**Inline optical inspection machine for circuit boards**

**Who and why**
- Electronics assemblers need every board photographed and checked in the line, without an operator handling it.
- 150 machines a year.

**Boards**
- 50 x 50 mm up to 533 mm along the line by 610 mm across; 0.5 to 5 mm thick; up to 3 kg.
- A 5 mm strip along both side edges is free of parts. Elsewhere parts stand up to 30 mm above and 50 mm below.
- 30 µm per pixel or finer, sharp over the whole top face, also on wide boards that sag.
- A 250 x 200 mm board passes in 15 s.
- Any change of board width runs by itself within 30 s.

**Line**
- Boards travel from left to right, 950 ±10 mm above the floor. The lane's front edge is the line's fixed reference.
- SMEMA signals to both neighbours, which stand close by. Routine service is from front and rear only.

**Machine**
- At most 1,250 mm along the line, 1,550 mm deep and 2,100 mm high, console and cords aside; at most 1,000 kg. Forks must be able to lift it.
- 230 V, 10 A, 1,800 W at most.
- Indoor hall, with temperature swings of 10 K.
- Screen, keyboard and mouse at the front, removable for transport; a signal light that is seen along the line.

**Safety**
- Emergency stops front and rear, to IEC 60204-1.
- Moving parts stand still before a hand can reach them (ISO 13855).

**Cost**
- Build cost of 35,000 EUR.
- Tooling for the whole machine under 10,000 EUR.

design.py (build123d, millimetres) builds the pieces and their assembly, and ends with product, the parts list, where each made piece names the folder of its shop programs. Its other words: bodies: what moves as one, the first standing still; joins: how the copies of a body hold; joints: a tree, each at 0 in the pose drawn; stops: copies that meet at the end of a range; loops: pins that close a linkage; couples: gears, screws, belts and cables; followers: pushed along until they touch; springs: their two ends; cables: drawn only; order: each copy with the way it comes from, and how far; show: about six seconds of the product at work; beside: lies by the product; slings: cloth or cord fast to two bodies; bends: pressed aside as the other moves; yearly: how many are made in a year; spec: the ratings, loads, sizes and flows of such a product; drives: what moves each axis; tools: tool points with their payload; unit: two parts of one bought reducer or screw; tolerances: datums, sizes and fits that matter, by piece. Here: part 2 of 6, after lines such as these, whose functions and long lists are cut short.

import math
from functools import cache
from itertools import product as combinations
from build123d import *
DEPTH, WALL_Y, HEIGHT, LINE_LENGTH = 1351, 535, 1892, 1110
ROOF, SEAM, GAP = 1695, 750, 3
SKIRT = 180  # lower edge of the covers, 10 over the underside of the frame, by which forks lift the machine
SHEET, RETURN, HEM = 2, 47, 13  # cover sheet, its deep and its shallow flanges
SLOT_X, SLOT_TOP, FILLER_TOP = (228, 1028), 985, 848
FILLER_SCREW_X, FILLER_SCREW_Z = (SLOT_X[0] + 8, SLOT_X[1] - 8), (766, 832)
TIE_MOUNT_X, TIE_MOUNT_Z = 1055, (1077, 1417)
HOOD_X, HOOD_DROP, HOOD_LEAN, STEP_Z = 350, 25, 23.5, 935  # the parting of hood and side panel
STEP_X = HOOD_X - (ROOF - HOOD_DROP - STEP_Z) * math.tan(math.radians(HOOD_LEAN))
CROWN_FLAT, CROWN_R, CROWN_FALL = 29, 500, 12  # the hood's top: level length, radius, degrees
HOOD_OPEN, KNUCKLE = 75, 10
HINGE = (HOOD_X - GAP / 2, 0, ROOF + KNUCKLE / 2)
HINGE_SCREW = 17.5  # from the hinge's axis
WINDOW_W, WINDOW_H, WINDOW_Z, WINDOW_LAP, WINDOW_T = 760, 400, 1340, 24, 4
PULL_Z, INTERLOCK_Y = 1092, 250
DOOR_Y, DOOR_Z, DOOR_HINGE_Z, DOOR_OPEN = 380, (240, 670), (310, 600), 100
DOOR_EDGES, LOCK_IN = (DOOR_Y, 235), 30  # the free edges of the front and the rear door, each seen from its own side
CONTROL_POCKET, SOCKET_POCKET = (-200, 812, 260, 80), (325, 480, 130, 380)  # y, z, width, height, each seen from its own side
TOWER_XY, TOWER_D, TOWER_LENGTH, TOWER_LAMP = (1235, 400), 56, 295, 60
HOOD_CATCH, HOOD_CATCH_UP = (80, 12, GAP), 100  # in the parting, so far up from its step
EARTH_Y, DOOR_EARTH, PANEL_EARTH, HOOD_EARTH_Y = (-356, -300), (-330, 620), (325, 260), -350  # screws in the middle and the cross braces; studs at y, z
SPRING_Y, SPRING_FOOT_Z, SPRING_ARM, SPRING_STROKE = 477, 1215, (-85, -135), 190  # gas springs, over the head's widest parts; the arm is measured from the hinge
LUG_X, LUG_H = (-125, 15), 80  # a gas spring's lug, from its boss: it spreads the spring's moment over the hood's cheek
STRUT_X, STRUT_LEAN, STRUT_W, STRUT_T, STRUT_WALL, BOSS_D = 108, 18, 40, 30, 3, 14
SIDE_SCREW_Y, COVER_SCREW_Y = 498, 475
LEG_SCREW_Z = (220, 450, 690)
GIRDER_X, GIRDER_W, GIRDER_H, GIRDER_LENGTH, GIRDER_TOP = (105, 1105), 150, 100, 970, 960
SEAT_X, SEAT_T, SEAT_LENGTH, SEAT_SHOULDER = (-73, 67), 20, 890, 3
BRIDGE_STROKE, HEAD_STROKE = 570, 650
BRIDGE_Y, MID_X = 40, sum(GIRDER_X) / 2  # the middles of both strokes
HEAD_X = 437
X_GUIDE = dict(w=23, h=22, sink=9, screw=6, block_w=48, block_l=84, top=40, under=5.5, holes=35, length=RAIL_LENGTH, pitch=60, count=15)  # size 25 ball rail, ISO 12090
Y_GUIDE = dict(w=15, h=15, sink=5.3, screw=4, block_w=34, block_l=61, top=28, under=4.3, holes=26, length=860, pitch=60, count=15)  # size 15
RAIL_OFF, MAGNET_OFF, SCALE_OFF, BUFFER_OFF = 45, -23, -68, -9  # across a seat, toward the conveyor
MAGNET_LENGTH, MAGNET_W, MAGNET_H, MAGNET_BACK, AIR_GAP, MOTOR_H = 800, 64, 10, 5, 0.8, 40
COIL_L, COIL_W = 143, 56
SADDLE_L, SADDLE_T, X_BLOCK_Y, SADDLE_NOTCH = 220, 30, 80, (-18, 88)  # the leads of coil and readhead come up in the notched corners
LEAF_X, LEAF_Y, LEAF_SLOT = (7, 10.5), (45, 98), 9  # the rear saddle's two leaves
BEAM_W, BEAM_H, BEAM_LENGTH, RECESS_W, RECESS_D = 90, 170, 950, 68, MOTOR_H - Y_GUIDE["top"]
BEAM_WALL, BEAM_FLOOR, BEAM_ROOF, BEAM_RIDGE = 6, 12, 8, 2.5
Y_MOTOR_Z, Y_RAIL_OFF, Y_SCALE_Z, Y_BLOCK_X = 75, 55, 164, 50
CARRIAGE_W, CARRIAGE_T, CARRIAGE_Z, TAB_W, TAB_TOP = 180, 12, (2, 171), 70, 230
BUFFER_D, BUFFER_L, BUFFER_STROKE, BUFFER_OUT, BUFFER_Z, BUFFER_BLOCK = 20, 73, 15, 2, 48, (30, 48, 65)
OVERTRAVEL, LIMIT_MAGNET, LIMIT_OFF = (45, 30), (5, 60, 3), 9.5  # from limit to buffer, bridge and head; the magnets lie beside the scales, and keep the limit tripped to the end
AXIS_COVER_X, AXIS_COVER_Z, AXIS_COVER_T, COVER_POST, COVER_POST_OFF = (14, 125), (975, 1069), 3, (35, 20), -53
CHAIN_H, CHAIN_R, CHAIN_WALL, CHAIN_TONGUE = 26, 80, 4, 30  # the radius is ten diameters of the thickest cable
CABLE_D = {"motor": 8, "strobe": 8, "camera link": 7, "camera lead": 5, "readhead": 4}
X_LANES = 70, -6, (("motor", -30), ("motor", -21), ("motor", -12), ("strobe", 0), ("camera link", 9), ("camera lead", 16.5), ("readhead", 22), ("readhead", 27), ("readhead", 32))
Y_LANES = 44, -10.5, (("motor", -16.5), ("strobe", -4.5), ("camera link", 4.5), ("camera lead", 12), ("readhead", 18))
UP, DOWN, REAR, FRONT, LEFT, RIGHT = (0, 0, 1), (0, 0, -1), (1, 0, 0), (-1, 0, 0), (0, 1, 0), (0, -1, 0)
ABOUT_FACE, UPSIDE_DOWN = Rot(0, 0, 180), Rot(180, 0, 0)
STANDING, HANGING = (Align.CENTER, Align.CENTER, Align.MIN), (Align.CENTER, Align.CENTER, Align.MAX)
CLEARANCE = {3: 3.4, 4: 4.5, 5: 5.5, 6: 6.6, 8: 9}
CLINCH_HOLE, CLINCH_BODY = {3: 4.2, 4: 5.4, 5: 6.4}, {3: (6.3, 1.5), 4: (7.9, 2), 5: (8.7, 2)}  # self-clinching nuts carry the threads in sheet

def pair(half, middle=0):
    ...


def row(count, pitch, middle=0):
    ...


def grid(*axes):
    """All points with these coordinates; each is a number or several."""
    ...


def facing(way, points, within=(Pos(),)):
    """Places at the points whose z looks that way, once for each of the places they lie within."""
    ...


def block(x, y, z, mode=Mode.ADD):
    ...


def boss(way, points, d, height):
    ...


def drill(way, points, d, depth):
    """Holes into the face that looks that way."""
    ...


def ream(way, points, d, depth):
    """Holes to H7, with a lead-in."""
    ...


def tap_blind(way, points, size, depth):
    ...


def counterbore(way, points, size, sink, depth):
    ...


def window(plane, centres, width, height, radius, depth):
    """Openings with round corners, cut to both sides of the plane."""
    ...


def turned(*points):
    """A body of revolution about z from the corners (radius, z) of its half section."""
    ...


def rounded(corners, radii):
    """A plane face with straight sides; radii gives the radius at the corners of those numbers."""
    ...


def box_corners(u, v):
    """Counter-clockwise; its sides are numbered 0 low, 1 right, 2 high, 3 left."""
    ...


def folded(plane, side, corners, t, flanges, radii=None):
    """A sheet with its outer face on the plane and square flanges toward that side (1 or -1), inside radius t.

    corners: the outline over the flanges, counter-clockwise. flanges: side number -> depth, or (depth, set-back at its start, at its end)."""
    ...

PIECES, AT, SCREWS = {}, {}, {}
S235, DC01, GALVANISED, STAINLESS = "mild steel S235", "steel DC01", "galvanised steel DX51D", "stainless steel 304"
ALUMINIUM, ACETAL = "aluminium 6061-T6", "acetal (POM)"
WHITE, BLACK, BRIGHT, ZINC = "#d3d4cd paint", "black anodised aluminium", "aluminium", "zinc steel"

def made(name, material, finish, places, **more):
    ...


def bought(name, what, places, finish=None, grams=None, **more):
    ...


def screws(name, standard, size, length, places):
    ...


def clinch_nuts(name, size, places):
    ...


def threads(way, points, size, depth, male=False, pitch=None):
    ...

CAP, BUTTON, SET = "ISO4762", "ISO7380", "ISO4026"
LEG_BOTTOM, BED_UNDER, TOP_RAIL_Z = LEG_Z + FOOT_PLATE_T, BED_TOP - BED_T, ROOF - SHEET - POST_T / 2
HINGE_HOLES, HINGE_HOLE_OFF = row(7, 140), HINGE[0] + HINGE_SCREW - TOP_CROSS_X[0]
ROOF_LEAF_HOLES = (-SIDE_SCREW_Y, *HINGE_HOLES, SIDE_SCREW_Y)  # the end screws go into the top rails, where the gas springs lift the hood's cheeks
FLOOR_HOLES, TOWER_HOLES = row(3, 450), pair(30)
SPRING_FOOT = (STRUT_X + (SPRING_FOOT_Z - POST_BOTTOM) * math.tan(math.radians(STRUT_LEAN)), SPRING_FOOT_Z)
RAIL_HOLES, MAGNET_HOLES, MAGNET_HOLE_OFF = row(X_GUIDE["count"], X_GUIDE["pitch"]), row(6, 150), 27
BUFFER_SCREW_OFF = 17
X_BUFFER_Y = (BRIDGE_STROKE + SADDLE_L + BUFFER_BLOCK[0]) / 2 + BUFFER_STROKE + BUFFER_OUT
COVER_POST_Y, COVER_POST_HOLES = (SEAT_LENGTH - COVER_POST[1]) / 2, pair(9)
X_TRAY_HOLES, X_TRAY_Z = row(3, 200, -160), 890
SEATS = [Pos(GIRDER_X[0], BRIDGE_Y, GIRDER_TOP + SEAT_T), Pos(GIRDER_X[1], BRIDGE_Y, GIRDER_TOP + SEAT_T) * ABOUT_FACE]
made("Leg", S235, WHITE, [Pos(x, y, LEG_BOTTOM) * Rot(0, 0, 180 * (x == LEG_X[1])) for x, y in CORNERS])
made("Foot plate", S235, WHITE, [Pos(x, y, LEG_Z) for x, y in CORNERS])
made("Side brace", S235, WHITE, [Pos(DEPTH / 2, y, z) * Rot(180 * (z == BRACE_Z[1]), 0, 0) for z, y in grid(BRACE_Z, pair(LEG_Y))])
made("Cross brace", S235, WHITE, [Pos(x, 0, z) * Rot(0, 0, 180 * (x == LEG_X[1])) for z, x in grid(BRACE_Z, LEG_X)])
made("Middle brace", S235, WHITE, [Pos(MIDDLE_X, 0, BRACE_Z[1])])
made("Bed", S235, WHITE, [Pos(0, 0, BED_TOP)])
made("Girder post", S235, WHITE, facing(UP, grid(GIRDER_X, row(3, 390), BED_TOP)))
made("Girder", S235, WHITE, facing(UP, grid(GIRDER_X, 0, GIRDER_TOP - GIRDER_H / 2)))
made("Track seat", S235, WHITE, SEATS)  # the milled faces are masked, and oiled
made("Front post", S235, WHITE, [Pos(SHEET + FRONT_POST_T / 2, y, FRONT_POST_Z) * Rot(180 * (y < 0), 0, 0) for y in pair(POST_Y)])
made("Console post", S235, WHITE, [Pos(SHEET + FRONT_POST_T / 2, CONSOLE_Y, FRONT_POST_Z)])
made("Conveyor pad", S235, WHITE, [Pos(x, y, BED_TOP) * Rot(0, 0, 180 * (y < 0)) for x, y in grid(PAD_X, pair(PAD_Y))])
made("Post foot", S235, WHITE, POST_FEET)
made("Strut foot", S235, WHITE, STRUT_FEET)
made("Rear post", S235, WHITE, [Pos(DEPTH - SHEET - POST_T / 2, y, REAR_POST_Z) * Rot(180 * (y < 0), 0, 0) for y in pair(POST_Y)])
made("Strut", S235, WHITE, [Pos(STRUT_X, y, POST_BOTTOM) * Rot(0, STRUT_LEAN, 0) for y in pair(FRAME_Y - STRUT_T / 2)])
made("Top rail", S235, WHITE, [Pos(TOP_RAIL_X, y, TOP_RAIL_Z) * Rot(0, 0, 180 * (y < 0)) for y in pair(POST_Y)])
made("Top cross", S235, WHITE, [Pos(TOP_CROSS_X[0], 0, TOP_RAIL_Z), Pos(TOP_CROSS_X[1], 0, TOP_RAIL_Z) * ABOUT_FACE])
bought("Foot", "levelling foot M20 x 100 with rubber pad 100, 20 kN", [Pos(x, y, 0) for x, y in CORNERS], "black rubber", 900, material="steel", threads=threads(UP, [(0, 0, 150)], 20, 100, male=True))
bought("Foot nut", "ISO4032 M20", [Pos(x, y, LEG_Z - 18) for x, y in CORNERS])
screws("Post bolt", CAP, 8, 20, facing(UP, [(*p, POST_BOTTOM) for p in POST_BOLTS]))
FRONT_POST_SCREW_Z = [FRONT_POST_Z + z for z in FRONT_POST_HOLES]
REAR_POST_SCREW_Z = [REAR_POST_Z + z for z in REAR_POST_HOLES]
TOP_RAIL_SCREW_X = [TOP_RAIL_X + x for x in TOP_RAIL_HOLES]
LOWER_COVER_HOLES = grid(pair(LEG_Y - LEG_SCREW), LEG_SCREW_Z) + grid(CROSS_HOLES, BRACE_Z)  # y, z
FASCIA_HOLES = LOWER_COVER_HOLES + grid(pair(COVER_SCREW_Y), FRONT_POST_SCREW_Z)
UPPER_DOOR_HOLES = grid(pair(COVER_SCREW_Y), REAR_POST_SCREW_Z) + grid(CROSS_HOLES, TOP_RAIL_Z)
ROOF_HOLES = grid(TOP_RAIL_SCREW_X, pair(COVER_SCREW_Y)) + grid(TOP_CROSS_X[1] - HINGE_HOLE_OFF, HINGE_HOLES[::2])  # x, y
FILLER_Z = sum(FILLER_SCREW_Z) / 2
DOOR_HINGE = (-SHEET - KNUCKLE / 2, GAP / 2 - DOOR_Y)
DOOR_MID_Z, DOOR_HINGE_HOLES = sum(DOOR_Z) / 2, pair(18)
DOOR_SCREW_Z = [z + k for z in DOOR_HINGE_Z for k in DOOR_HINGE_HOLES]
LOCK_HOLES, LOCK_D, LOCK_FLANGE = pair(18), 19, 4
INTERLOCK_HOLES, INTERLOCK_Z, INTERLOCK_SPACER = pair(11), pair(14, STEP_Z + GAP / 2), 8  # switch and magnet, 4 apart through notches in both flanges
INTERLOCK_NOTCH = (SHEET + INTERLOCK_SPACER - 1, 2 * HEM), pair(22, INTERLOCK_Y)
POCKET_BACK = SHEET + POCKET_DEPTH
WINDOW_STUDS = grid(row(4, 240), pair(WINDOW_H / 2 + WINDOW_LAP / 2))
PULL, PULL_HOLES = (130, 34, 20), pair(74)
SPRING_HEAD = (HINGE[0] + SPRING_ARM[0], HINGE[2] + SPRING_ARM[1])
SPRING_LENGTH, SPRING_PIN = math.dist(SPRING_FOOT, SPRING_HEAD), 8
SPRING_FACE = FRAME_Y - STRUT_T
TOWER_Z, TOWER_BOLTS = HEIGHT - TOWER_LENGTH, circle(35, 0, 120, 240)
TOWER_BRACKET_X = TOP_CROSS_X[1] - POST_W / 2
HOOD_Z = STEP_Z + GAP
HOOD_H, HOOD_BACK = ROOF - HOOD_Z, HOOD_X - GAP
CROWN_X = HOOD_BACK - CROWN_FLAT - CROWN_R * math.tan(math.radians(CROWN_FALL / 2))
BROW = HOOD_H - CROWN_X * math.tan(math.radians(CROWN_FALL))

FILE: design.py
@cache
def make_hood_skin():
    fall = math.radians(CROWN_FALL)
    outside = [(HOOD_BACK, HOOD_H), (CROWN_X, HOOD_H), (0, BROW), (0, 0), (2 * HEM, 0)]
    inside = [(2 * HEM, SHEET), (SHEET, SHEET), (SHEET, BROW + SHEET * (math.tan(fall) - 1 / math.cos(fall))), (CROWN_X + SHEET * math.tan(fall / 2), HOOD_H - SHEET), (HOOD_BACK, HOOD_H - SHEET)]
    section = rounded(outside + inside, {1: CROWN_R, 2: 2 * SHEET, 3: 2 * SHEET, 6: SHEET, 7: SHEET, 8: CROWN_R - SHEET})
    with BuildPart() as skin:
        extrude(Plane.XZ * section, amount=WALL_Y - SHEET, both=True)
        window(Plane.YZ, [(0, WINDOW_Z - HOOD_Z)], WINDOW_W, WINDOW_H, 30, SHEET)
        window(Plane.YZ, [(0, PULL_Z - HOOD_Z)], PULL[0] - 4, PULL[1] - 4, 6, SHEET)
        drill(FRONT, [(0, y, WINDOW_Z + z - HOOD_Z) for y, z in WINDOW_STUDS], 4, SHEET)
        drill(FRONT, grid(0, PULL_HOLES, PULL_Z - HOOD_Z) + grid(0, [INTERLOCK_Y + y for y in INTERLOCK_HOLES], INTERLOCK_Z[1] - HOOD_Z), CLEARANCE[4], SHEET)
        drill(UP, grid(HINGE[0] - HINGE_SCREW, HINGE_HOLES, HOOD_H), CLINCH_HOLE[5], SHEET)
        drill(UP, [(HINGE[0] - HINGE_SCREW, HOOD_EARTH_Y, HOOD_H)], 5, SHEET)
        block(*INTERLOCK_NOTCH, pair(SHEET), Mode.SUBTRACT)
    return skin.part


@cache
def make_left_cheek():
    lean = math.radians(HOOD_LEAN)
    foot = STEP_X + GAP * math.tan(lean) - GAP / math.cos(lean)
    outline = [(0, 0), (foot, 0), (HOOD_BACK, (HOOD_BACK - foot) / math.tan(lean)), (HOOD_BACK, HOOD_H), (CROWN_X, HOOD_H), (0, BROW)]
    with BuildPart() as cheek:
        folded(Plane.XZ, 1, outline, SHEET, {1: (HEM, 8, 8)}, {0: 2 * SHEET, 4: CROWN_R, 5: 2 * SHEET})
    return cheek.part


@cache
def make_right_cheek():
    return mirror(make_left_cheek(), Plane.XZ)


@cache
def make_spring_lug():
    with BuildPart() as lug:
        folded(Plane.XZ, -1, box_corners(LUG_X, pair(LUG_H / 2)), 3, dict.fromkeys((0, 2), WALL_Y - SHEET - SPRING_FACE))
        drill(RIGHT, [(0, 0, 0)], BOSS_D, 3)
    return lug.part


@cache
def make_window():
    with BuildPart() as pane:
        with BuildSketch():
            RectangleRounded(WINDOW_W + 2 * WINDOW_LAP, WINDOW_H + 2 * WINDOW_LAP, 10)
            with Locations(*WINDOW_STUDS):
                Circle(6 / 2, mode=Mode.SUBTRACT)  # room for the pane to grow
        extrude(amount=WINDOW_T)
    return pane.part


@cache
def make_window_strip():
    with BuildPart() as strip:
        with BuildSketch():
            RectangleRounded(WINDOW_W + WINDOW_LAP, WINDOW_LAP - 4, 3)
            with Locations(*[(y, 0) for y, z in WINDOW_STUDS if z > 0]):
                Circle(CLEARANCE[4] / 2, mode=Mode.SUBTRACT)
        extrude(amount=SHEET)
    return strip.part


@cache
def make_stud(size, length):
    with BuildPart() as stud:
        Cylinder(size / 2, length, align=STANDING)
    return stud.part


@cache
def make_pad(length, width, height):
    with BuildPart() as pad:
        Box(length, width, height, align=STANDING)
    return pad.part


@cache
def make_hood_pull():
    width, height, depth = PULL
    with BuildPart() as pull:
        with BuildSketch(Plane.YZ):
            RectangleRounded(width, height, 8)
        extrude(amount=depth)
        block((0, 8), pair(80), pair(8))
        window(Plane.YZ, [(0, 0)], width - 4, height - 4, 6, depth - 2)
        drill(FRONT, grid(0, PULL_HOLES, 0), 4, 8)
    return pull.part


@cache
def make_interlock():
    with BuildPart() as case:
        block((0, 13), pair(18), pair(12))
        fillet(case.edges().filter_by(Axis.X), 2)
        drill(FRONT, grid(0, INTERLOCK_HOLES, 0), 4, 9)
    return case.part


@cache
def make_leaf(side, length, knuckles, holes, size, packing=0):
    """One leaf of a hinge about y, lying toward side along x; the leaf at +x carries the pin."""
    r, step = KNUCKLE / 2, length / knuckles
    with BuildPart() as leaf:
        block((side * (r + 0.3), side * 28), pair(length / 2), (-r - packing, 2 - r))
        for y in row(knuckles, step)[side < 0::2]:
            boss(LEFT, [(0, y - step / 2 + 0.1, 0)], KNUCKLE, step - 0.2)
            block((0, side * (r + 1)), pair(step / 2 - 0.1, y), (0.02 - r, 2 - r))
        if side > 0:
            boss(LEFT, [(0, -length / 2, 0)], 4, length)
        else:
            drill(LEFT, [(0, length / 2, 0)], 4.1, length)
        drill(UP, grid(side * HINGE_SCREW, holes, 2 - r), CLEARANCE[size], 2 + packing)
    return leaf.part


@cache
def make_lock_body():
    with BuildPart() as body:
        with BuildSketch(Plane.YZ):
            RectangleRounded(26, 48, 6)
        extrude(amount=LOCK_FLANGE)
        boss(FRONT, [(0, 0, 0)], LOCK_D, 6)
        drill(REAR, [(LOCK_FLANGE, 0, 0)], 12.1, LOCK_FLANGE + 6)
        drill(REAR, grid(LOCK_FLANGE, 0, LOCK_HOLES), 3, LOCK_FLANGE)
    return body.part


@cache
def make_lock_cam():
    """Its tongue is cranked, to pass 0.5 behind the fascia."""
    back = LOCK_FLANGE + 0.1
    with BuildPart() as cam:
        with BuildSketch(Plane.YZ.offset(back)):
            SlotCenterPoint((15, 0), (30, 0), 16)
        extrude(amount=3)
        boss(FRONT, [(back, 32, 0)], 11, back - SHEET - 0.5)
        boss(FRONT, [(back, 0, 0)], 12, back + 7)
        boss(FRONT, [(-6.1, 0, 0)], 16, 2)
        block((-9, -1), pair(4), pair(0.8), Mode.SUBTRACT)
    return cam.part


def spring_eye(z):
    boss(LEFT, [(0, -3, z)], 16, SPRING_FACE - SPRING_Y + 2.8)
    drill(RIGHT, [(0, -9, z)], 14, 6)
    drill(RIGHT, [(0, -3, z)], SPRING_PIN + 0.1, 20)


@cache
def make_gas_spring_rod():
    with BuildPart() as rod:
        boss(UP, [(0, 0, 0)], 6, 20)
        boss(UP, [(0, 0, 20)], 8, 300)
        spring_eye(0)
    return rod.part


@cache
def make_gas_spring_tube():
    with BuildPart() as tube:
        boss(DOWN, [(0, 0, 0)], 6, 20)
        turned((0, -16), (6, -16), (9, -19), (9, -280), (4.05, -280), (4.05, -24), (0, -24))
        spring_eye(0)
    return tube.part


@cache
def make_spring_pin():
    with BuildPart() as pin:
        turned((0, -27.2), (3, -27.2), (3, -16.2), (SPRING_PIN / 2, -16.2), (SPRING_PIN / 2, 0), (6.5, 0), (6.5, 5.5), (0, 5.5))
        with BuildSketch(Plane.XY.offset(5.5)):
            RegularPolygon(2, 6, major_radius=False)
        extrude(amount=-3, mode=Mode.SUBTRACT)
    return pin.part


@cache
def make_tower_bracket():
    reach = TOWER_BRACKET_X - TOWER_XY[0]
    with BuildPart() as bracket:
        folded(Plane.XY.offset(-3), 1, box_corners((-45, reach), pair(45)), 3, {1: TOP_RAIL_Z - TOWER_Z + 15}, {0: 10, 3: 10})
        drill(UP, [(0, 0, 0)], 20, 3)
        drill(UP, [(*p, 0) for p in TOWER_BOLTS], CLINCH_HOLE[4], 3)
        drill(REAR, grid(reach, TOWER_HOLES, TOP_RAIL_Z - TOWER_Z), CLEARANCE[5], 3)
    return bracket.part


@cache
def make_tower_base():
    with BuildPart() as base:
        turned((0, 0), (42, 0), (42, 6), (TOWER_D / 2 + 2, 6), (TOWER_D / 2, 10), (TOWER_D / 2, TOWER_LENGTH - 3 * TOWER_LAMP - 8), (0, TOWER_LENGTH - 3 * TOWER_LAMP - 8))
        drill(UP, [(*p, 6) for p in TOWER_BOLTS], CLEARANCE[4], 6)
    return base.part


@cache
def make_tower_lamp():
    with BuildPart() as lamp:
        Cylinder(TOWER_D / 2, TOWER_LAMP, align=STANDING)
        chamfer(lamp.edges().filter_by(GeomType.CIRCLE), 1)
    return lamp.part


@cache
def make_tower_cap():
    with BuildPart() as cap:
        Cylinder(TOWER_D / 2, 8, align=STANDING)
        fillet(cap.edges().sort_by(Axis.Z)[-1], 4)
    return cap.part


def both_walls(x, z, inset=0):
    return [Pos(x, inset - WALL_Y, z) * ABOUT_FACE, Pos(x, WALL_Y - inset, z)]


HOOD, ON_FRONT = Pos(0, 0, HOOD_Z), Plane.YZ.location
BACK = Pos(DEPTH, 0, 0) * ABOUT_FACE  # the rear wall's pieces are drawn as the front's are
DOOR_WALLS = (Pos(), BACK)
CONTROLS, SOCKETS = Pos(POCKET_BACK, *CONTROL_POCKET[:2]), BACK * Pos(POCKET_BACK, *SOCKET_POCKET[:2])
LOCKS = [wall * Pos(0, edge - LOCK_IN, DOOR_MID_Z) for wall, edge in zip(DOOR_WALLS, DOOR_EDGES)]
TOWER = Pos(*TOWER_XY, TOWER_Z)
DOOR_HINGES = [wall * Plane((*DOOR_HINGE, z), x_dir=RIGHT, z_dir=FRONT).location for wall in DOOR_WALLS for z in DOOR_HINGE_Z]
SPRING_TILT = math.degrees(math.atan2(SPRING_HEAD[0] - SPRING_FOOT[0], SPRING_HEAD[1] - SPRING_FOOT[1]))
SPRING_ENDS = [[Pos(x, y, z) * Rot(0, SPRING_TILT, 0) * Rot(0, 0, 180 * (y < 0)) for y in pair(SPRING_Y)] for x, z in (SPRING_FOOT, SPRING_HEAD)]
made("Right panel", DC01, WHITE, [Pos(0, -WALL_Y, SEAM)])
made("Left panel", DC01, WHITE, [Pos(0, WALL_Y, SEAM)])
made("Lower panel", DC01, WHITE, both_walls(DEPTH / 2, SKIRT))
made("Slot filler", DC01, WHITE, both_walls(sum(SLOT_X) / 2, SEAM))
made("Filler bracket", S235, WHITE, [wall * Rot(0, turn, 0) * Pos((SLOT_X[0] - SLOT_X[1]) / 2, 0, 0) * UPSIDE_DOWN for wall in both_walls(sum(SLOT_X) / 2, FILLER_Z, SHEET) for turn in (0, 180)])
made("Roof", DC01, WHITE, [Pos(HOOD_X, 0, ROOF)])
made("Fascia", DC01, WHITE, [Pos(0, 0, SKIRT)])
made("Control pocket", DC01, WHITE, [CONTROLS])
made("Socket pocket", DC01, WHITE, [SOCKETS])
made("Front door", DC01, WHITE, [Pos(-SHEET, 0, DOOR_MID_Z)])
made("Rear panel", DC01, WHITE, [BACK * Pos(0, 0, SKIRT)])
made("Rear lower door", DC01, WHITE, [BACK * Pos(-SHEET, 0, DOOR_MID_Z)])
made("Rear upper door", DC01, WHITE, [Pos(DEPTH, 0, SEAM)])
made("Hood skin", DC01, WHITE, [HOOD])
made("Right cheek", DC01, WHITE, [HOOD * Pos(0, -WALL_Y, 0)])
made("Left cheek", DC01, WHITE, [HOOD * Pos(0, WALL_Y, 0)])
made("Spring lug", DC01, WHITE, [Pos(SPRING_HEAD[0], y, SPRING_HEAD[1]) * Rot(180 * (y < 0), 0, 0) for y in pair(SPRING_FACE)])
made("Spring boss", S235, WHITE, facing(RIGHT, [(0, SPRING_FACE - SPRING_Y, 0)], SPRING_ENDS[0] + SPRING_ENDS[1]))  # the seams under the springs' eyes are dressed flush
made("Window", "PC", "clear grey", [Pos(SHEET, 0, WINDOW_Z) * ON_FRONT])
made("Window strip", DC01, ZINC, [Pos(SHEET + WINDOW_T, 0, WINDOW_Z + z) * ON_FRONT for _, z in WINDOW_STUDS[:2]])
made("Tower bracket", DC01, ZINC, [TOWER])
bought("Tie mount", "self-adhesive cable tie mount 28 x 28", facing(RIGHT, grid(TIE_MOUNT_X, -WALL_Y, TIE_MOUNT_Z)), "#dcd8bf plastic", 2, material="PA6")
bought("Window stud", "STUD M4x15", facing(REAR, [(0, y, WINDOW_Z + z) for y, z in WINDOW_STUDS]))
bought("Window nut", "ISO10511 M4", facing(REAR, [(2 * SHEET + WINDOW_T, y, WINDOW_Z + z) for y, z in WINDOW_STUDS]))
clinch_nuts("Hinge nut", 5, facing(DOWN, grid(HINGE[0] - HINGE_SCREW, HINGE_HOLES, ROOF - SHEET)))
clinch_nuts("Fascia nut", 4, facing(REAR, grid(SHEET, DOOR_HINGE[1] - HINGE_SCREW, DOOR_SCREW_Z), DOOR_WALLS))
clinch_nuts("Door nut", 4, facing(REAR, grid(0, DOOR_HINGE[1] + HINGE_SCREW, DOOR_SCREW_Z), DOOR_WALLS))
clinch_nuts("Tower nut", 4, facing(DOWN, [(*p, -3) for p in TOWER_BOLTS], [TOWER]))
bought("Hood catch", "self-adhesive plastic-bonded magnet 80 x 12 x 3, 25 N", [Pos(STEP_X, y, STEP_Z) * Rot(0, HOOD_LEAN - 90, 0) * Pos(HOOD_CATCH_UP, 0, 0) for y in pair(WALL_Y - HEM + HOOD_CATCH[1] / 2)], "black plastic", 15)
bought("Interlock spacer", "spacer sleeve 4.3 x 8 x 8", facing(REAR, [(SHEET, INTERLOCK_Y + y, z) for z, y in grid(INTERLOCK_Z, INTERLOCK_HOLES)]), "brass", 2, material="brass")
bought("Hood pull", "recessed pull 130 x 34", [Pos(SHEET, 0, PULL_Z)], "black plastic", 45, threads=threads(FRONT, grid(0, PULL_HOLES, 0), 4, 8))
bought("Hood switch", "coded safety switch, two channels, 24 V", [Pos(SHEET + INTERLOCK_SPACER, INTERLOCK_Y, INTERLOCK_Z[0])], "red plastic", 40, threads=threads(FRONT, grid(0, INTERLOCK_HOLES, 0), 4, 9))
bought("Hood magnet", "coded actuator magnet", [Pos(SHEET + INTERLOCK_SPACER, INTERLOCK_Y, INTERLOCK_Z[1])], "red plastic", 25, threads=threads(FRONT, grid(0, INTERLOCK_HOLES, 0), 4, 9))
bought("Roof leaf", "continuous hinge 56 x 1060", [Pos(*HINGE)], WHITE, 750, material="steel")
bought("Hood leaf", "continuous hinge 56 x 1060", [Pos(*HINGE)], WHITE, 620, material="steel")
bought("Fascia leaf", "butt hinge 56 x 54", DOOR_HINGES, "black paint", 50, material="steel")
bought("Door leaf", "butt hinge 56 x 54", DOOR_HINGES, "black paint", 30, material="steel")
bought("Lock body", "quarter-turn cam lock with detents", LOCKS, "chrome", 30, threads=threads(REAR, grid(LOCK_FLANGE, 0, LOCK_HOLES), 3, LOCK_FLANGE))
bought("Lock cam", "quarter-turn cam lock with detents", LOCKS, "chrome", 25)
GAS_SPRING = f"gas spring 8/18, 270 N, stroke {SPRING_STROKE}, with end damping"  # both give 57 N m against the shut hood's 54, which its magnets hold, and 80 against the open one's 70
bought("Gas spring rod", GAS_SPRING, SPRING_ENDS[0], "chrome", 125)
bought("Gas spring tube", GAS_SPRING, SPRING_ENDS[1], "black paint", 185)
bought("Spring pin", "shoulder screw ISO 7379 8 x 16, M6", facing(RIGHT, [(0, -3.2, 0)], SPRING_ENDS[0] + SPRING_ENDS[1]), "blackened steel", 13, material="steel", threads=threads(UP, [(0, 0, -16.2)], 6, 11, male=True))
STACK_LIGHT = "signal tower 56, three LED tiers, 24 V 5 W"
bought("Tower base", STACK_LIGHT, [TOWER], "#e4dcb4 plastic", 180)
for tier, colour in enumerate(("Red", "Amber", "Green"), 1):
    bought(colour + " lamp", STACK_LIGHT, [Pos(*TOWER_XY, HEIGHT - 8 - tier * TOWER_LAMP)], dict(Red="#a5122b", Amber="#dd5a17", Green="#0f8c45")[colour] + " plastic", 70)
bought("Tower cap", STACK_LIGHT, [Pos(*TOWER_XY, HEIGHT - 8)], "#e4dcb4 plastic", 15)
screws("Lower panel screw", BUTTON, 5, 10, facing(FRONT, grid(0, pair(SIDE_SCREW_Y), LEG_SCREW_Z)) + facing(REAR, grid(DEPTH, pair(SIDE_SCREW_Y), LEG_SCREW_Z)))
screws("Upper panel screw", BUTTON, 5, 10, facing(FRONT, grid(0, pair(SIDE_SCREW_Y), FRONT_POST_SCREW_Z)) + facing(REAR, grid(DEPTH, pair(SIDE_SCREW_Y), REAR_POST_SCREW_Z)) + facing(UP, grid(TOP_RAIL_SCREW_X, pair(SIDE_SCREW_Y), ROOF)))
screws("Filler screw", BUTTON, 4, 6, facing(RIGHT, grid(FILLER_SCREW_X, -WALL_Y, FILLER_SCREW_Z)) + facing(LEFT, grid(FILLER_SCREW_X, WALL_Y, FILLER_SCREW_Z)))
screws("Roof screw", BUTTON, 5, 10, facing(UP, [(*p, ROOF) for p in ROOF_HOLES]))
screws("Fascia screw", BUTTON, 5, 10, facing(FRONT, [(0, *p) for p in FASCIA_HOLES]))
screws("Rear door screw", BUTTON, 5, 10, facing(REAR, [(DEPTH, *p) for p in LOWER_COVER_HOLES + UPPER_DOOR_HOLES]))
screws("Roof leaf screw", BUTTON, 5, 10, facing(UP, grid(HINGE[0] + HINGE_SCREW, ROOF_LEAF_HOLES, ROOF + 2)))
screws("Hood leaf screw", BUTTON, 5, 8, facing(UP, grid(HINGE[0] - HINGE_SCREW, HINGE_HOLES, ROOF + 2)))
screws("Fascia leaf screw", BUTTON, 4, 8, facing(FRONT, grid(-SHEET - 2, DOOR_HINGE[1] - HINGE_SCREW, DOOR_SCREW_Z), DOOR_WALLS))
screws("Door leaf screw", BUTTON, 4, 6, facing(FRONT, grid(-SHEET - 2, DOOR_HINGE[1] + HINGE_SCREW, DOOR_SCREW_Z), DOOR_WALLS))
screws("Lock screw", BUTTON, 3, 6, facing(FRONT, grid(-SHEET, 0, LOCK_HOLES), LOCKS))
screws("Hood pull screw", BUTTON, 4, 10, facing(FRONT, grid(0, PULL_HOLES, PULL_Z)))
screws("Interlock screw", BUTTON, 4, 16, facing(DOWN, [(0, 0, -SHEET)], AT["Interlock spacer"]))
screws("Tower screw", BUTTON, 4, 12, facing(UP, [(*p, 6) for p in TOWER_BOLTS], [TOWER]))
screws("Tower bracket screw", BUTTON, 5, 10, facing(FRONT, grid(TOWER_BRACKET_X - 3, [TOWER_XY[1] + y for y in TOWER_HOLES], TOP_RAIL_Z)))


# ================================================================ gantry
SEAT_Z = GIRDER_TOP + SEAT_T
SADDLE_Z = SEAT_Z + X_GUIDE["top"]
BEAM_Z, BEAM_FACE = SADDLE_Z + SADDLE_T, BRIDGE_Y - BEAM_W / 2
SADDLES = [Pos(0, 0, X_GUIDE["top"]) * seat for seat in SEATS]
BEAM, CARRIAGE = Pos(MID_X, BEAM_FACE, BEAM_Z), Pos(HEAD_X, BEAM_FACE - Y_GUIDE["top"], BEAM_Z)
ON_FACE = Plane((0, 0, 0), x_dir=DOWN, z_dir=RIGHT).location  # lays a piece that runs along y on the beam's face
COIL_HOLES, COIL_H = grid(pair(15), row(3, 50)), MOTOR_H - MAGNET_H - AIR_GAP  # across, along
X_BLOCK_HOLES = [p for y in pair(X_BLOCK_Y) for p in grid(pair(X_GUIDE["holes"] / 2, RAIL_OFF), pair(X_GUIDE["holes"] / 2, y))]
Y_RAIL_Z = pair(Y_RAIL_OFF, Y_MOTOR_Z)
Y_BLOCK_HOLES = [p for x, z in grid(pair(Y_BLOCK_X), Y_RAIL_Z) for p in grid(pair(Y_GUIDE["holes"] / 2, x), pair(Y_GUIDE["holes"] / 2, z))]
BEAM_BOLT_X, BEAM_BOLT_Y = (37, 63), pair(27)  # on a saddle, over its rail
BEAM_FOOT_X = [side * (GIRDER_X[0] + x - MID_X) for side in (1, -1) for x in BEAM_BOLT_X]
Y_BUFFER_X = (HEAD_STROKE + CARRIAGE_W + BUFFER_BLOCK[0]) / 2 + BUFFER_STROKE + BUFFER_OUT
READER, READER_GAP, READER_HOLES, READER_X = (13, 36, 15), 1, pair(12), 62
READER_SCREW_Z, READER_SLOT_Z = READER_GAP + 10, (Y_GUIDE["top"] + CARRIAGE_T / 2, X_GUIDE["top"] + 8)
LEAD_Y, READER_LEAD_X = 100, -66  # where the leads of coil and readhead come up beside a saddle
SCALE_LENGTH, SCALE_T, SADDLE_READER_Y = 720, 0.3, 60
HEAD_BOLT_X, HEAD_BOLT_Z, HEAD_DOWEL_Z = pair(77), pair(22, Y_MOTOR_Z), Y_MOTOR_Z
TAB_X, TAB_SCREWS, TAB_SCREW_Z = (TAB_W - CARRIAGE_W) / 2, pair(20), 215
CHAIN_HOLES, CHAIN_HOLE_OFF, TONGUE_T, TRAY_W, TRAY_H = pair(12), -20, 3, 84, 22
RELIEF, RELIEF_OFF = (14, 22), -50  # a strain relief's length and height, and its place beyond a chain's end
X_RELIEF_HOLES, Y_RELIEF_HOLES = (pair(lanes[0] / 2 + 6) for lanes in (X_LANES, Y_LANES))
X_CHAIN_OFF, X_CHAIN_Z = 58, 920  # behind the girder; the floor of its tray
X_TRAY_Y, X_BRACKET_HOLES, X_BRACKET_Y = (-375, 120), pair(22), 50
X_CHAIN_Y = BRIDGE_Y + X_BRACKET_Y - 40
HARNESS_Z = 120  # the cables run along the back of the beam
Y_TRAY_X, Y_TRAY_SCREW_X = (TAB_X - 65, TAB_X + 420), TAB_X + 405


@cache
def make_rail(w, h, sink, screw, length, pitch, count, **_):
    with BuildPart() as rail:
        with BuildSketch(Plane.XZ):
            Rectangle(w, h, align=(Align.CENTER, Align.MIN))
            with Locations(*grid(pair(w / 2), 0.62 * h)):
                RegularPolygon(0.14 * w, 4, mode=Mode.SUBTRACT)
        extrude(amount=length / 2, both=True)
        counterbore(UP, grid(0, row(count, pitch), h), screw, sink, h)
    return rail.part


@cache
def make_block(w, h, screw, block_w, block_l, top, under, holes, thread=None, **_):
    """Drawn from the foot of its rail; the balls run in the vees."""
    with BuildPart() as runner:
        block(pair(block_w / 2), pair(0.35 * block_l), (under, top))
        block(pair(block_w / 2 - 1), pair(block_l / 2), (under, top - 1))  # end caps with wipers
        with BuildSketch(Plane.XZ):
            Rectangle(w + 0.1, h + 0.3, align=(Align.CENTER, Align.MIN))
            with Locations(*grid(pair(w / 2 + 0.05), 0.62 * h)):
                RegularPolygon(0.14 * w, 4, mode=Mode.SUBTRACT)
        extrude(amount=block_l, both=True, mode=Mode.SUBTRACT)
        drill(UP, grid(pair(holes / 2), pair(holes / 2), top), screw, thread or screw + 3)
    return runner.part


@cache
def make_magnet_track():
    with BuildPart() as track:
        block(pair(MAGNET_W / 2), pair(MAGNET_LENGTH / 2), (0, MAGNET_BACK))
        block(pair(22), pair(MAGNET_LENGTH / 2), (MAGNET_BACK, MAGNET_H))  # magnets under a stainless cover
        drill(UP, grid(pair(MAGNET_HOLE_OFF), MAGNET_HOLES, MAGNET_BACK), CLEARANCE[4], MAGNET_BACK)
    return track.part


@cache
def make_motor_coil():
    with BuildPart() as coil:
        with BuildSketch(Plane.XY.offset(MOTOR_H)):
            RectangleRounded(COIL_W, COIL_L, 3)
        extrude(amount=-COIL_H)
        drill(UP, [(*p, MOTOR_H) for p in COIL_HOLES], 4, 8)
    return coil.part


@cache
def make_scale():
    with BuildPart() as tape:
        block(pair(4), pair(SCALE_LENGTH / 2), (0, SCALE_T))
    return tape.part


@cache
def make_readhead():
    """Drawn from the face that its bracket holds, over the scale's seat."""
    with BuildPart() as reader:
        block((0, READER[0]), pair(READER[1] / 2), (READER_GAP, READER_GAP + READER[2]))
        chamfer(reader.edges().filter_by(Axis.X).group_by(Axis.Z)[-1], 2)
        drill(FRONT, grid(0, READER_HOLES, READER_SCREW_Z), 3, 8)
    return reader.part


@cache
def make_readhead_bracket():
    """The slots set the reading gap, on either axis."""
    low, high = READER_SLOT_Z
    with BuildPart() as bracket:
        with BuildSketch(Plane.YZ):
            with Locations((0, (high + 11) / 2)):
                RectangleRounded(READER[1], high + 5, 3)
            with Locations(*grid(READER_HOLES, READER_SCREW_Z)):
                Circle(CLEARANCE[3] / 2, mode=Mode.SUBTRACT)
            with Locations(*grid(READER_HOLES, (low + high) / 2)):
                SlotCenterToCenter(high - low + 2, CLEARANCE[3], rotation=90, mode=Mode.SUBTRACT)
        extrude(amount=-3)
    return bracket.part


def saddle_outline(leaves):
    (notch_x, notch_y), edge, end = SADDLE_NOTCH, GIRDER_W / 2, SADDLE_L / 2
    (near, far), (root, tip), slot = LEAF_X, LEAF_Y, LEAF_SLOT
    inside = slot / 2 - 0.1
    half = [(-edge, notch_y, 6), (notch_x, notch_y, 9), (notch_x, end, 1)]  # x, y, radius
    if leaves:
        half += [(near - slot, end, 1), (near - slot, root, inside), (near, root, inside), (near, end, 1), (edge, end, 6), (edge, root + slot, 1),
                 (far + slot, root + slot, 1), (far + slot, tip, inside), (far, tip, inside), (far, root, inside), (edge, root, 1)]
    else:
        half.append((edge, end, 6))
    corners = [(x, -y, r) for x, y, r in half] + half[::-1]
    return rounded([corner[:2] for corner in corners], {k: corner[2] for k, corner in enumerate(corners)})


def saddle(leaves):
    with BuildPart() as plate:
        extrude(saddle_outline(leaves), amount=SADDLE_T, dir=UP)
        counterbore(UP, [(*p, SADDLE_T) for p in X_BLOCK_HOLES], 6, 7, SADDLE_T)
        counterbore(UP, [(MAGNET_OFF + x, y, SADDLE_T) for x, y in COIL_HOLES], 4, 6, SADDLE_T)
        counterbore(DOWN, grid(BEAM_BOLT_X, BEAM_BOLT_Y, 0), 8, 10, SADDLE_T)
        ream(UP, grid(BEAM_BOLT_X, 0, SADDLE_T), 6, SADDLE_T)
        tap_blind(FRONT, grid(-GIRDER_W / 2, [SADDLE_READER_Y + y for y in READER_HOLES], READER_SLOT_Z[1] - X_GUIDE["top"]), 3, 7)
        if leaves:
            tap_blind(FRONT, grid(-GIRDER_W / 2, [y - X_BRACKET_Y for y in X_BRACKET_HOLES], SADDLE_T / 2), 5, 11)
    return plate.part


@cache
def make_saddle():
    """The front one: it fixes the beam along its length."""
    return saddle(False)


@cache
def make_rear_saddle():
    """Each block's pad hangs on an upright leaf that gives only along the beam: 10 K of warming, 0.21 mm, loads a block with 125 N."""
    return saddle(True)


def beam_section(stock=0):
    """The extrusion across x: two cells, a recess for the magnets, a ridge for the lower rail; stock is left on the faces to be milled."""
    low, high = pair(RECESS_W / 2, Y_MOTOR_Z)
    ridge, thin, thick, back = Y_RAIL_Z[0] - Y_GUIDE["w"] / 2, RECESS_D, RECESS_D + 10, BEAM_W - BEAM_WALL
    with BuildSketch() as section:
        Polygon((-BEAM_RIDGE, -stock), (BEAM_W, -stock), (BEAM_W, BEAM_H), (-stock, BEAM_H), (-stock, high), (RECESS_D - stock, high), (RECESS_D - stock, low), (-stock, low), (-stock, ridge + stock), (-BEAM_RIDGE, ridge + stock), align=None)
        for cell in ([(thin, BEAM_FLOOR), (back, BEAM_FLOOR), (back, Y_MOTOR_Z - BEAM_WALL / 2), (thick, Y_MOTOR_Z - BEAM_WALL / 2), (thick, low - 10), (thin, low - 10)],
                     [(thick, Y_MOTOR_Z + BEAM_WALL / 2), (back, Y_MOTOR_Z + BEAM_WALL / 2), (back, BEAM_H - BEAM_ROOF), (thin, BEAM_H - BEAM_ROOF), (thin, high + 10), (thick, high + 10)]):
            add(rounded(cell, dict.fromkeys(range(6), 2)), mode=Mode.SUBTRACT)
    return section.face()


@cache
def make_beam():
    with BuildPart() as beam:
        extrude(Plane.YZ * beam_section(), amount=BEAM_LENGTH / 2, both=True)
        drill(RIGHT, grid(RAIL_HOLES, 0, Y_RAIL_Z), 4, RECESS_D)
        drill(RIGHT, grid(MAGNET_HOLES, RECESS_D, pair(MAGNET_HOLE_OFF, Y_MOTOR_Z)), 4, 10)
        drill(RIGHT, grid(pair(Y_BUFFER_X), RECESS_D, pair(BUFFER_SCREW_OFF, Y_MOTOR_Z)), 6, 10)
        drill(DOWN, grid(BEAM_FOOT_X, [BEAM_W / 2 + y for y in BEAM_BOLT_Y], 0), 8, BEAM_FLOOR)
        ream(DOWN, grid(BEAM_FOOT_X, BEAM_W / 2, 0), 6, BEAM_FLOOR)
        drill(UP, grid((TAB_X + CHAIN_HOLE_OFF, Y_TRAY_SCREW_X), [BEAM_W / 2 + y for y in CHAIN_HOLES], BEAM_H), 4, BEAM_ROOF)
        drill(UP, grid(TAB_X + RELIEF_OFF, [BEAM_W / 2 + y for y in Y_RELIEF_HOLES], BEAM_H), 4, BEAM_ROOF)
    return beam.part

@cache
def make_carriage():
    """Drawn from its back face, level with the beam's underside; the tab carries the chain's bracket."""
    half, (low, high) = CARRIAGE_W / 2, CARRIAGE_Z
    outline = [(-half, low), (half, low), (half, high), (TAB_W - half, high), (TAB_W - half, TAB_TOP), (-half, TAB_TOP)]
    with BuildPart() as plate:
        extrude(Plane.XZ * rounded(outline, dict.fromkeys(range(6), 8)), amount=CARRIAGE_T, dir=RIGHT)
        counterbore(RIGHT, [(x, -CARRIAGE_T, z) for x, z in Y_BLOCK_HOLES] + [(x, -CARRIAGE_T, Y_MOTOR_Z + z) for z, x in COIL_HOLES], 4, 5, CARRIAGE_T)
        drill(RIGHT, grid(HEAD_BOLT_X, -CARRIAGE_T, HEAD_BOLT_Z) + grid([TAB_X + x for x in TAB_SCREWS], -CARRIAGE_T, TAB_SCREW_Z), 5, CARRIAGE_T)
        ream(RIGHT, grid(HEAD_BOLT_X, -CARRIAGE_T, HEAD_DOWEL_Z), 6, CARRIAGE_T)
        tap_blind(UP, grid([READER_X + x for x in READER_HOLES], -CARRIAGE_T / 2, high), 3, 7)
    return plate.part


@cache
def make_buffer_block():
    length, width, height = BUFFER_BLOCK
    with BuildPart() as post:
        with BuildSketch():
            Rectangle(width, length)
            with Locations(*grid(pair(BUFFER_SCREW_OFF), 0)):
                Circle(CLEARANCE[6] / 2, mode=Mode.SUBTRACT)
        extrude(amount=height)
        drill(RIGHT, [(0, -length / 2, BUFFER_Z)], BUFFER_D, length)
    return post.part


@cache
def make_buffer():
    """Drawn from the front of its threaded body, which ends the stroke; the rod stands out."""
    with BuildPart() as buffer:
        turned((0, -BUFFER_L), (BUFFER_D / 2 - 1, -BUFFER_L), (BUFFER_D / 2, 1 - BUFFER_L), (BUFFER_D / 2, 0), (3, 0), (3, BUFFER_STROKE - 0.5), (2.5, BUFFER_STROKE), (0, BUFFER_STROKE))
    return buffer.part


@cache
def make_axis_cover():
    """A fixed guard and arm rest over the front axis; the saddle runs under it, and the lip keeps dropped parts off the rail. The front edge is bent in toward the seat, to keep fingers out."""
    (front, back), (low, top), t = AXIS_COVER_X, AXIS_COVER_Z, AXIS_COVER_T
    middle = (front + back) / 2
    with BuildPart() as cover:
        folded(Plane.XY, -1, box_corners((front, middle), pair(SEAT_LENGTH / 2)), t, {3: (top - low) / 2})
        folded(Plane.YZ.offset(front), 1, box_corners(pair(SEAT_LENGTH / 2), (low - top, (low - top) / 2)), t, {0: GIRDER_X[0] + SEAT_X[0] - GAP - front})
        folded(Plane.XY.offset(-t), 1, box_corners((middle, back), pair(SEAT_LENGTH / 2)), t, {1: 20})
        drill(UP, grid([GIRDER_X[0] + COVER_POST_OFF + x for x in COVER_POST_HOLES], pair(COVER_POST_Y), 0), CLEARANCE[6], t)
    return cover.part


@cache
def make_cover_post():
    height = AXIS_COVER_Z[1] - AXIS_COVER_T - SEAT_Z
    with BuildPart() as post:
        Box(*COVER_POST, height, align=STANDING)
        block((AXIS_COVER_X[0] + 2 * AXIS_COVER_T + 0.5 - GIRDER_X[0] - COVER_POST_OFF, 0), pair(COVER_POST[1] / 2), (2, height))  # fills the slot at the cover's end
        drill(UP, grid(COVER_POST_HOLES, 0, height), CLEARANCE[8], height)
    return post.part


def chain_run(stroke, stands):
    """From a chain's fixed end to the start of its bend."""
    return (stroke / 2 + 30 + stands) / 2


@cache
def make_chain(stroke, stands, lanes):
    """It runs from its fixed end along x and back. stands: how far the moving end is past the middle of its stroke."""
    bend, rise, half = chain_run(stroke, stands), 2 * CHAIN_R, CHAIN_H / 2
    inside, separator, _ = lanes

    def band_of(depth, width, mode, y=0):
        with BuildSketch(Plane.XZ.offset(-y)) as side:
            with Locations((bend, half + CHAIN_R)):
                Circle(CHAIN_R + depth / 2)
                Circle(CHAIN_R - depth / 2, mode=Mode.SUBTRACT)
                Rectangle(2 * rise, 2 * rise, align=(Align.MIN, Align.CENTER), mode=Mode.INTERSECT)
            for start, z in ((0, half), (stands, half + rise)):
                with Locations((start, z)):
                    Rectangle(bend - start, depth, align=(Align.MIN, Align.CENTER))
        extrude(side.sketch, amount=width / 2, both=True, mode=mode)

    with BuildPart() as chain:
        band_of(CHAIN_H, inside + 2 * CHAIN_WALL, Mode.ADD)
        band_of(CHAIN_H - 2 * TONGUE_T, inside, Mode.SUBTRACT)
        band_of(CHAIN_H - TONGUE_T, 2, Mode.ADD, separator)
        gaps = [Pos(x, 0, z) for start, z in ((0, half), (stands, half + rise)) for x in row(int((bend - start) // 30), 30, (start + bend) / 2)]
        gaps += [Pos(bend, 0, half + CHAIN_R) * Rot(0, turn, 0) * Pos(0, 0, CHAIN_R) for turn in row(8, 22.5, 90)]
        with Locations(*gaps):
            Box(14, inside, CHAIN_H + 4, mode=Mode.SUBTRACT)  # between the crossbars
        for start, z in ((0, 0), (stands, rise)):
            block((start - CHAIN_TONGUE, start), pair(inside / 2 + CHAIN_WALL), (z, z + TONGUE_T))
            drill(UP, grid(start + CHAIN_HOLE_OFF, CHAIN_HOLES, z + TONGUE_T), CLEARANCE[4], TONGUE_T)
    return chain.part


@cache
def make_strain_relief(lanes, holes):
    length, height = RELIEF
    with BuildPart() as relief:
        Box(length, 2 * holes[1] + 10, height, align=STANDING)
        for kind, y in lanes[2]:
            drill(REAR, [(length / 2, y, CHAIN_H / 2)], CABLE_D[kind], length)
        drill(UP, grid(0, holes, height), CLEARANCE[4], height)
    return relief.part


def x_chain_nuts(y):
    """The holes for the clinch nuts of the X chain's end at y, and of its strain relief."""
    drill(UP, grid([X_CHAIN_OFF + x for x in CHAIN_HOLES], y - CHAIN_HOLE_OFF, 0) + grid([X_CHAIN_OFF + x for x in X_RELIEF_HOLES], y - RELIEF_OFF, 0), CLINCH_HOLE[4], 3)


@cache
def make_x_tray():
    """A shelf: one leg on the girder, the floor, and a lip that stiffens it."""
    with BuildPart() as tray:
        folded(Plane.XY, -1, box_corners((0, 2 * X_CHAIN_OFF), X_TRAY_Y), SHEET, {3: X_CHAIN_Z - X_TRAY_Z + 12, 1: HEM})
        drill(FRONT, grid(0, X_TRAY_HOLES, X_TRAY_Z - X_CHAIN_Z), CLEARANCE[5], SHEET)
        x_chain_nuts(X_CHAIN_Y)
    return tray.part


@cache
def make_x_chain_bracket():
    drop = X_CHAIN_Z + 2 * CHAIN_R - SADDLE_Z
    with BuildPart() as bracket:
        folded(Plane.XY, -1, box_corners((0, 2 * X_CHAIN_OFF - 6), pair(32)), 3, {3: drop - 3}, {1: 5, 2: 5})
        drill(FRONT, grid(0, X_BRACKET_HOLES, SADDLE_T / 2 - drop), CLEARANCE[5], 3)
        x_chain_nuts(X_CHAIN_Y - BRIDGE_Y - X_BRACKET_Y)
    return bracket.part


@cache
def make_y_tray():
    with BuildPart() as tray:
        folded(Plane.XY, 1, box_corners(Y_TRAY_X, pair(TRAY_W / 2)), SHEET, {0: TRAY_H, 2: TRAY_H})
        drill(UP, grid((TAB_X + CHAIN_HOLE_OFF, Y_TRAY_SCREW_X), CHAIN_HOLES, SHEET) + grid(TAB_X + RELIEF_OFF, Y_RELIEF_HOLES, SHEET), CLEARANCE[4], SHEET)
    return tray.part


@cache
def make_y_chain_bracket():
    reach, drop = Y_GUIDE["top"] + BEAM_W / 2, BEAM_H + SHEET + 2 * CHAIN_R - TAB_SCREW_Z
    with BuildPart() as bracket:
        folded(Plane.XY, -1, box_corners((RELIEF_OFF - 12, 32), (0, reach + TRAY_W / 2)), 3, {0: drop + 12}, {2: 5, 3: 5})
        drill(RIGHT, grid(TAB_SCREWS, 0, -drop), CLEARANCE[5], 3)
        drill(UP, grid(CHAIN_HOLE_OFF, [reach + y for y in CHAIN_HOLES], 0) + grid(RELIEF_OFF, [reach + y for y in Y_RELIEF_HOLES], 0), CLINCH_HOLE[4], 3)
    return bracket.part


X_RAILS = [seat * Pos(RAIL_OFF, 0, 0) for seat in SEATS]
Y_RAILS = [BEAM * Pos(0, 0, z) * ON_FACE for z in Y_RAIL_Z]
TRACKS = [seat * Pos(MAGNET_OFF, 0, 0) for seat in SEATS] + [BEAM * Pos(0, RECESS_D, Y_MOTOR_Z) * ON_FACE]
COILS = TRACKS[:2] + [Pos(HEAD_X - MID_X, 0, 0) * TRACKS[2]]
READERS = [seat * Pos(-GIRDER_W / 2, SADDLE_READER_Y, 0) for seat in SEATS] + [CARRIAGE * Pos(READER_X, Y_GUIDE["top"], CARRIAGE_Z[1]) * ON_FACE]
SCALES = [seat * Pos(SCALE_OFF, SADDLE_READER_Y, 0) for seat in SEATS] + [BEAM * Pos(READER_X, 0, Y_SCALE_Z) * ON_FACE]
BUFFER_BLOCKS = [middle * Rot(0, 0, turn) * Pos(0, reach, 0) for middle, reach in (*((seat * Pos(BUFFER_OFF, 0, 0), X_BUFFER_Y) for seat in SEATS), (TRACKS[2], Y_BUFFER_X)) for turn in (0, 180)]
GIRDER_BACK = GIRDER_X[1] + GIRDER_W / 2
X_CHAIN = Pos(GIRDER_BACK + X_CHAIN_OFF, X_CHAIN_Y, X_CHAIN_Z) * Rot(0, 0, -90)
Y_CHAIN = BEAM * Pos(TAB_X, BEAM_W / 2, BEAM_H + SHEET)
X_RELIEFS, Y_RELIEFS = ([chain * Pos(RELIEF_OFF, 0, 0), chain * Pos(stands + RELIEF_OFF, 0, 2 * CHAIN_R)] for chain, stands in ((X_CHAIN, 0), (Y_CHAIN, HEAD_X - MID_X)))
HEAD_TIE = (TAB_X - 40, 260)  # x and z on the Y chain's bracket
LINEAR_MOTOR, X_RAIL, Y_RAIL = "iron-core linear motor 120 N, 280 N peak, 320 V 2.3 A, with thermistor", "ball rail guide size 25, 880 long, two blocks", "ball rail guide size 15, 860 long, two blocks"
made("Saddle", ALUMINIUM, BRIGHT, SADDLES[:1])
made("Rear saddle", ALUMINIUM, BRIGHT, SADDLES[1:])
made("Beam", "aluminium 6063-T6", BRIGHT, [BEAM])
made("Carriage", ALUMINIUM, BRIGHT, [CARRIAGE])
made("Buffer block", ALUMINIUM, BRIGHT, BUFFER_BLOCKS)
made("Axis cover", DC01, WHITE, [Pos(0, BRIDGE_Y, AXIS_COVER_Z[1])])
made("Cover post", ALUMINIUM, BRIGHT, facing(UP, grid(COVER_POST_OFF, pair(COVER_POST_Y), 0), SEATS[:1]))
made("Readhead bracket", STAINLESS, "stainless steel", READERS)
made("X tray", GALVANISED, ZINC, [Pos(GIRDER_BACK, 0, X_CHAIN_Z)])
made("X chain bracket", GALVANISED, ZINC, [Pos(GIRDER_BACK, BRIDGE_Y + X_BRACKET_Y, X_CHAIN_Z + 2 * CHAIN_R)])
made("Y tray", GALVANISED, ZINC, [BEAM * Pos(0, BEAM_W / 2, BEAM_H)])
made("Y chain bracket", GALVANISED, ZINC, [CARRIAGE * Pos(TAB_X, 0, BEAM_H + SHEET + 2 * CHAIN_R)])
bought("X rail", X_RAIL, X_RAILS, "steel", 2820)
bought("X block", X_RAIL, facing(UP, grid(0, pair(X_BLOCK_Y), 0), X_RAILS), "steel", 510, threads=threads(UP, grid(pair(X_GUIDE["holes"] / 2), pair(X_GUIDE["holes"] / 2), X_GUIDE["top"]), 6, 9))
bought("Y rail", Y_RAIL, Y_RAILS, "steel", 1250)
bought("Y block", Y_RAIL, [Pos(HEAD_X - MID_X + x, 0, 0) * rail for rail in Y_RAILS for x in pair(Y_BLOCK_X)], "steel", 180, threads=threads(UP, grid(pair(Y_GUIDE["holes"] / 2), pair(Y_GUIDE["holes"] / 2), Y_GUIDE["top"]), 4, 7))
bought("Magnet track", LINEAR_MOTOR, TRACKS, "stainless steel", 3200)
bought("Motor coil", LINEAR_MOTOR, COILS, "black plastic", 1100, threads=threads(UP, [(*p, MOTOR_H) for p in COIL_HOLES], 4, 8))
bought("Scale", "self-adhesive steel encoder scale, 20 um pitch", SCALES, "gold", 13, material="steel")
bought("Readhead", "optical encoder readhead 1 um with reference mark and two limit outputs, 5 V", READERS, "blue paint", 12, threads=threads(FRONT, grid(0, READER_HOLES, READER_SCREW_Z), 3, 8))
bought("Buffer", "hydraulic shock absorber M20 x 1.5, stroke 15, 59 J, self-compensating", facing(RIGHT, [(0, -BUFFER_BLOCK[0] / 2 - BUFFER_OUT, BUFFER_Z)], BUFFER_BLOCKS), "blackened steel", 140,
       threads=threads(UP, [(0, 0, 0)], BUFFER_D, BUFFER_L - 1, male=True, pitch=1.5))
bought("Buffer nut", "ISO4035 M20x1.5", facing(LEFT, [(0, BUFFER_BLOCK[0] / 2, BUFFER_Z)], BUFFER_BLOCKS))
bought("Limit magnet", "self-adhesive limit magnet for the readhead, 5 x 60 x 3",
       [scale * Pos(LIMIT_OFF, y, 0) for scale, stroke, over in zip(SCALES[::2], (BRIDGE_STROKE, HEAD_STROKE), OVERTRAVEL) for y in pair((stroke + LIMIT_MAGNET[1]) / 2 - over)], "black plastic", 4)
bought("X chain", "one-piece cable carrier band 70 x 20 inside, with separators, R 80, stroke 600", [X_CHAIN], "black plastic", 360, material="TPE")
bought("Y chain", "one-piece cable carrier band 44 x 20 inside, with separators, R 80, stroke 680", [Y_CHAIN], "black plastic", 300, material="TPE")
bought("X strain relief", "strain relief clamp with rubber jaws, for a carrier 70 wide", X_RELIEFS, "black plastic", 28, material="PA6-GF30")
bought("Y strain relief", "strain relief clamp with rubber jaws, for a carrier 44 wide", Y_RELIEFS, "black plastic", 20, material="PA6-GF30")
bought("Beam tie mount", PIECES["Tie mount"]["bought"], facing(LEFT, grid(row(5, 200), BEAM_W, HARNESS_Z), [BEAM]), "black plastic", 2, material="PA6")
screws("X rail screw", CAP, 6, 25, facing(UP, grid(0, RAIL_HOLES, X_GUIDE["h"] - X_GUIDE["sink"]), X_RAILS))
screws("Y rail screw", CAP, 4, 20, facing(UP, grid(0, RAIL_HOLES, Y_GUIDE["h"] - Y_GUIDE["sink"]), Y_RAILS))
screws("X magnet screw", CAP, 4, 12, facing(UP, grid(pair(MAGNET_HOLE_OFF), MAGNET_HOLES, MAGNET_BACK), TRACKS[:2]))
screws("Y magnet screw", CAP, 4, 14, facing(UP, grid(pair(MAGNET_HOLE_OFF), MAGNET_HOLES, MAGNET_BACK), TRACKS[2:]))
screws("X block screw", CAP, 6, 30, facing(UP, [(*p, SADDLE_T - 7) for p in X_BLOCK_HOLES], SADDLES))
screws("X coil screw", CAP, 4, 30, facing(UP, [(*p, MOTOR_H + SADDLE_T - 6) for p in COIL_HOLES], COILS[:2]))
screws("Y block screw", CAP, 4, 12, facing(RIGHT, [(x, 5 - CARRIAGE_T, z) for x, z in Y_BLOCK_HOLES], [CARRIAGE]))
screws("Y coil screw", CAP, 4, 12, facing(UP, [(*p, MOTOR_H + CARRIAGE_T - 5) for p in COIL_HOLES], COILS[2:]))
screws("Beam bolt", CAP, 8, 30, facing(DOWN, grid(BEAM_BOLT_X, BEAM_BOLT_Y, 10), SADDLES))
bought("Beam dowel", "ISO2338 6x20", facing(UP, grid(BEAM_BOLT_X, 0, SADDLE_T - 12), SADDLES))
screws("Buffer screw", CAP, 6, 75, facing(UP, grid(pair(BUFFER_SCREW_OFF), 0, BUFFER_BLOCK[2]), BUFFER_BLOCKS))
screws("Cover screw", CAP, 6, 100, facing(UP, grid(COVER_POST_HOLES, 0, AXIS_COVER_Z[1] - SEAT_Z), AT["Cover post"]))
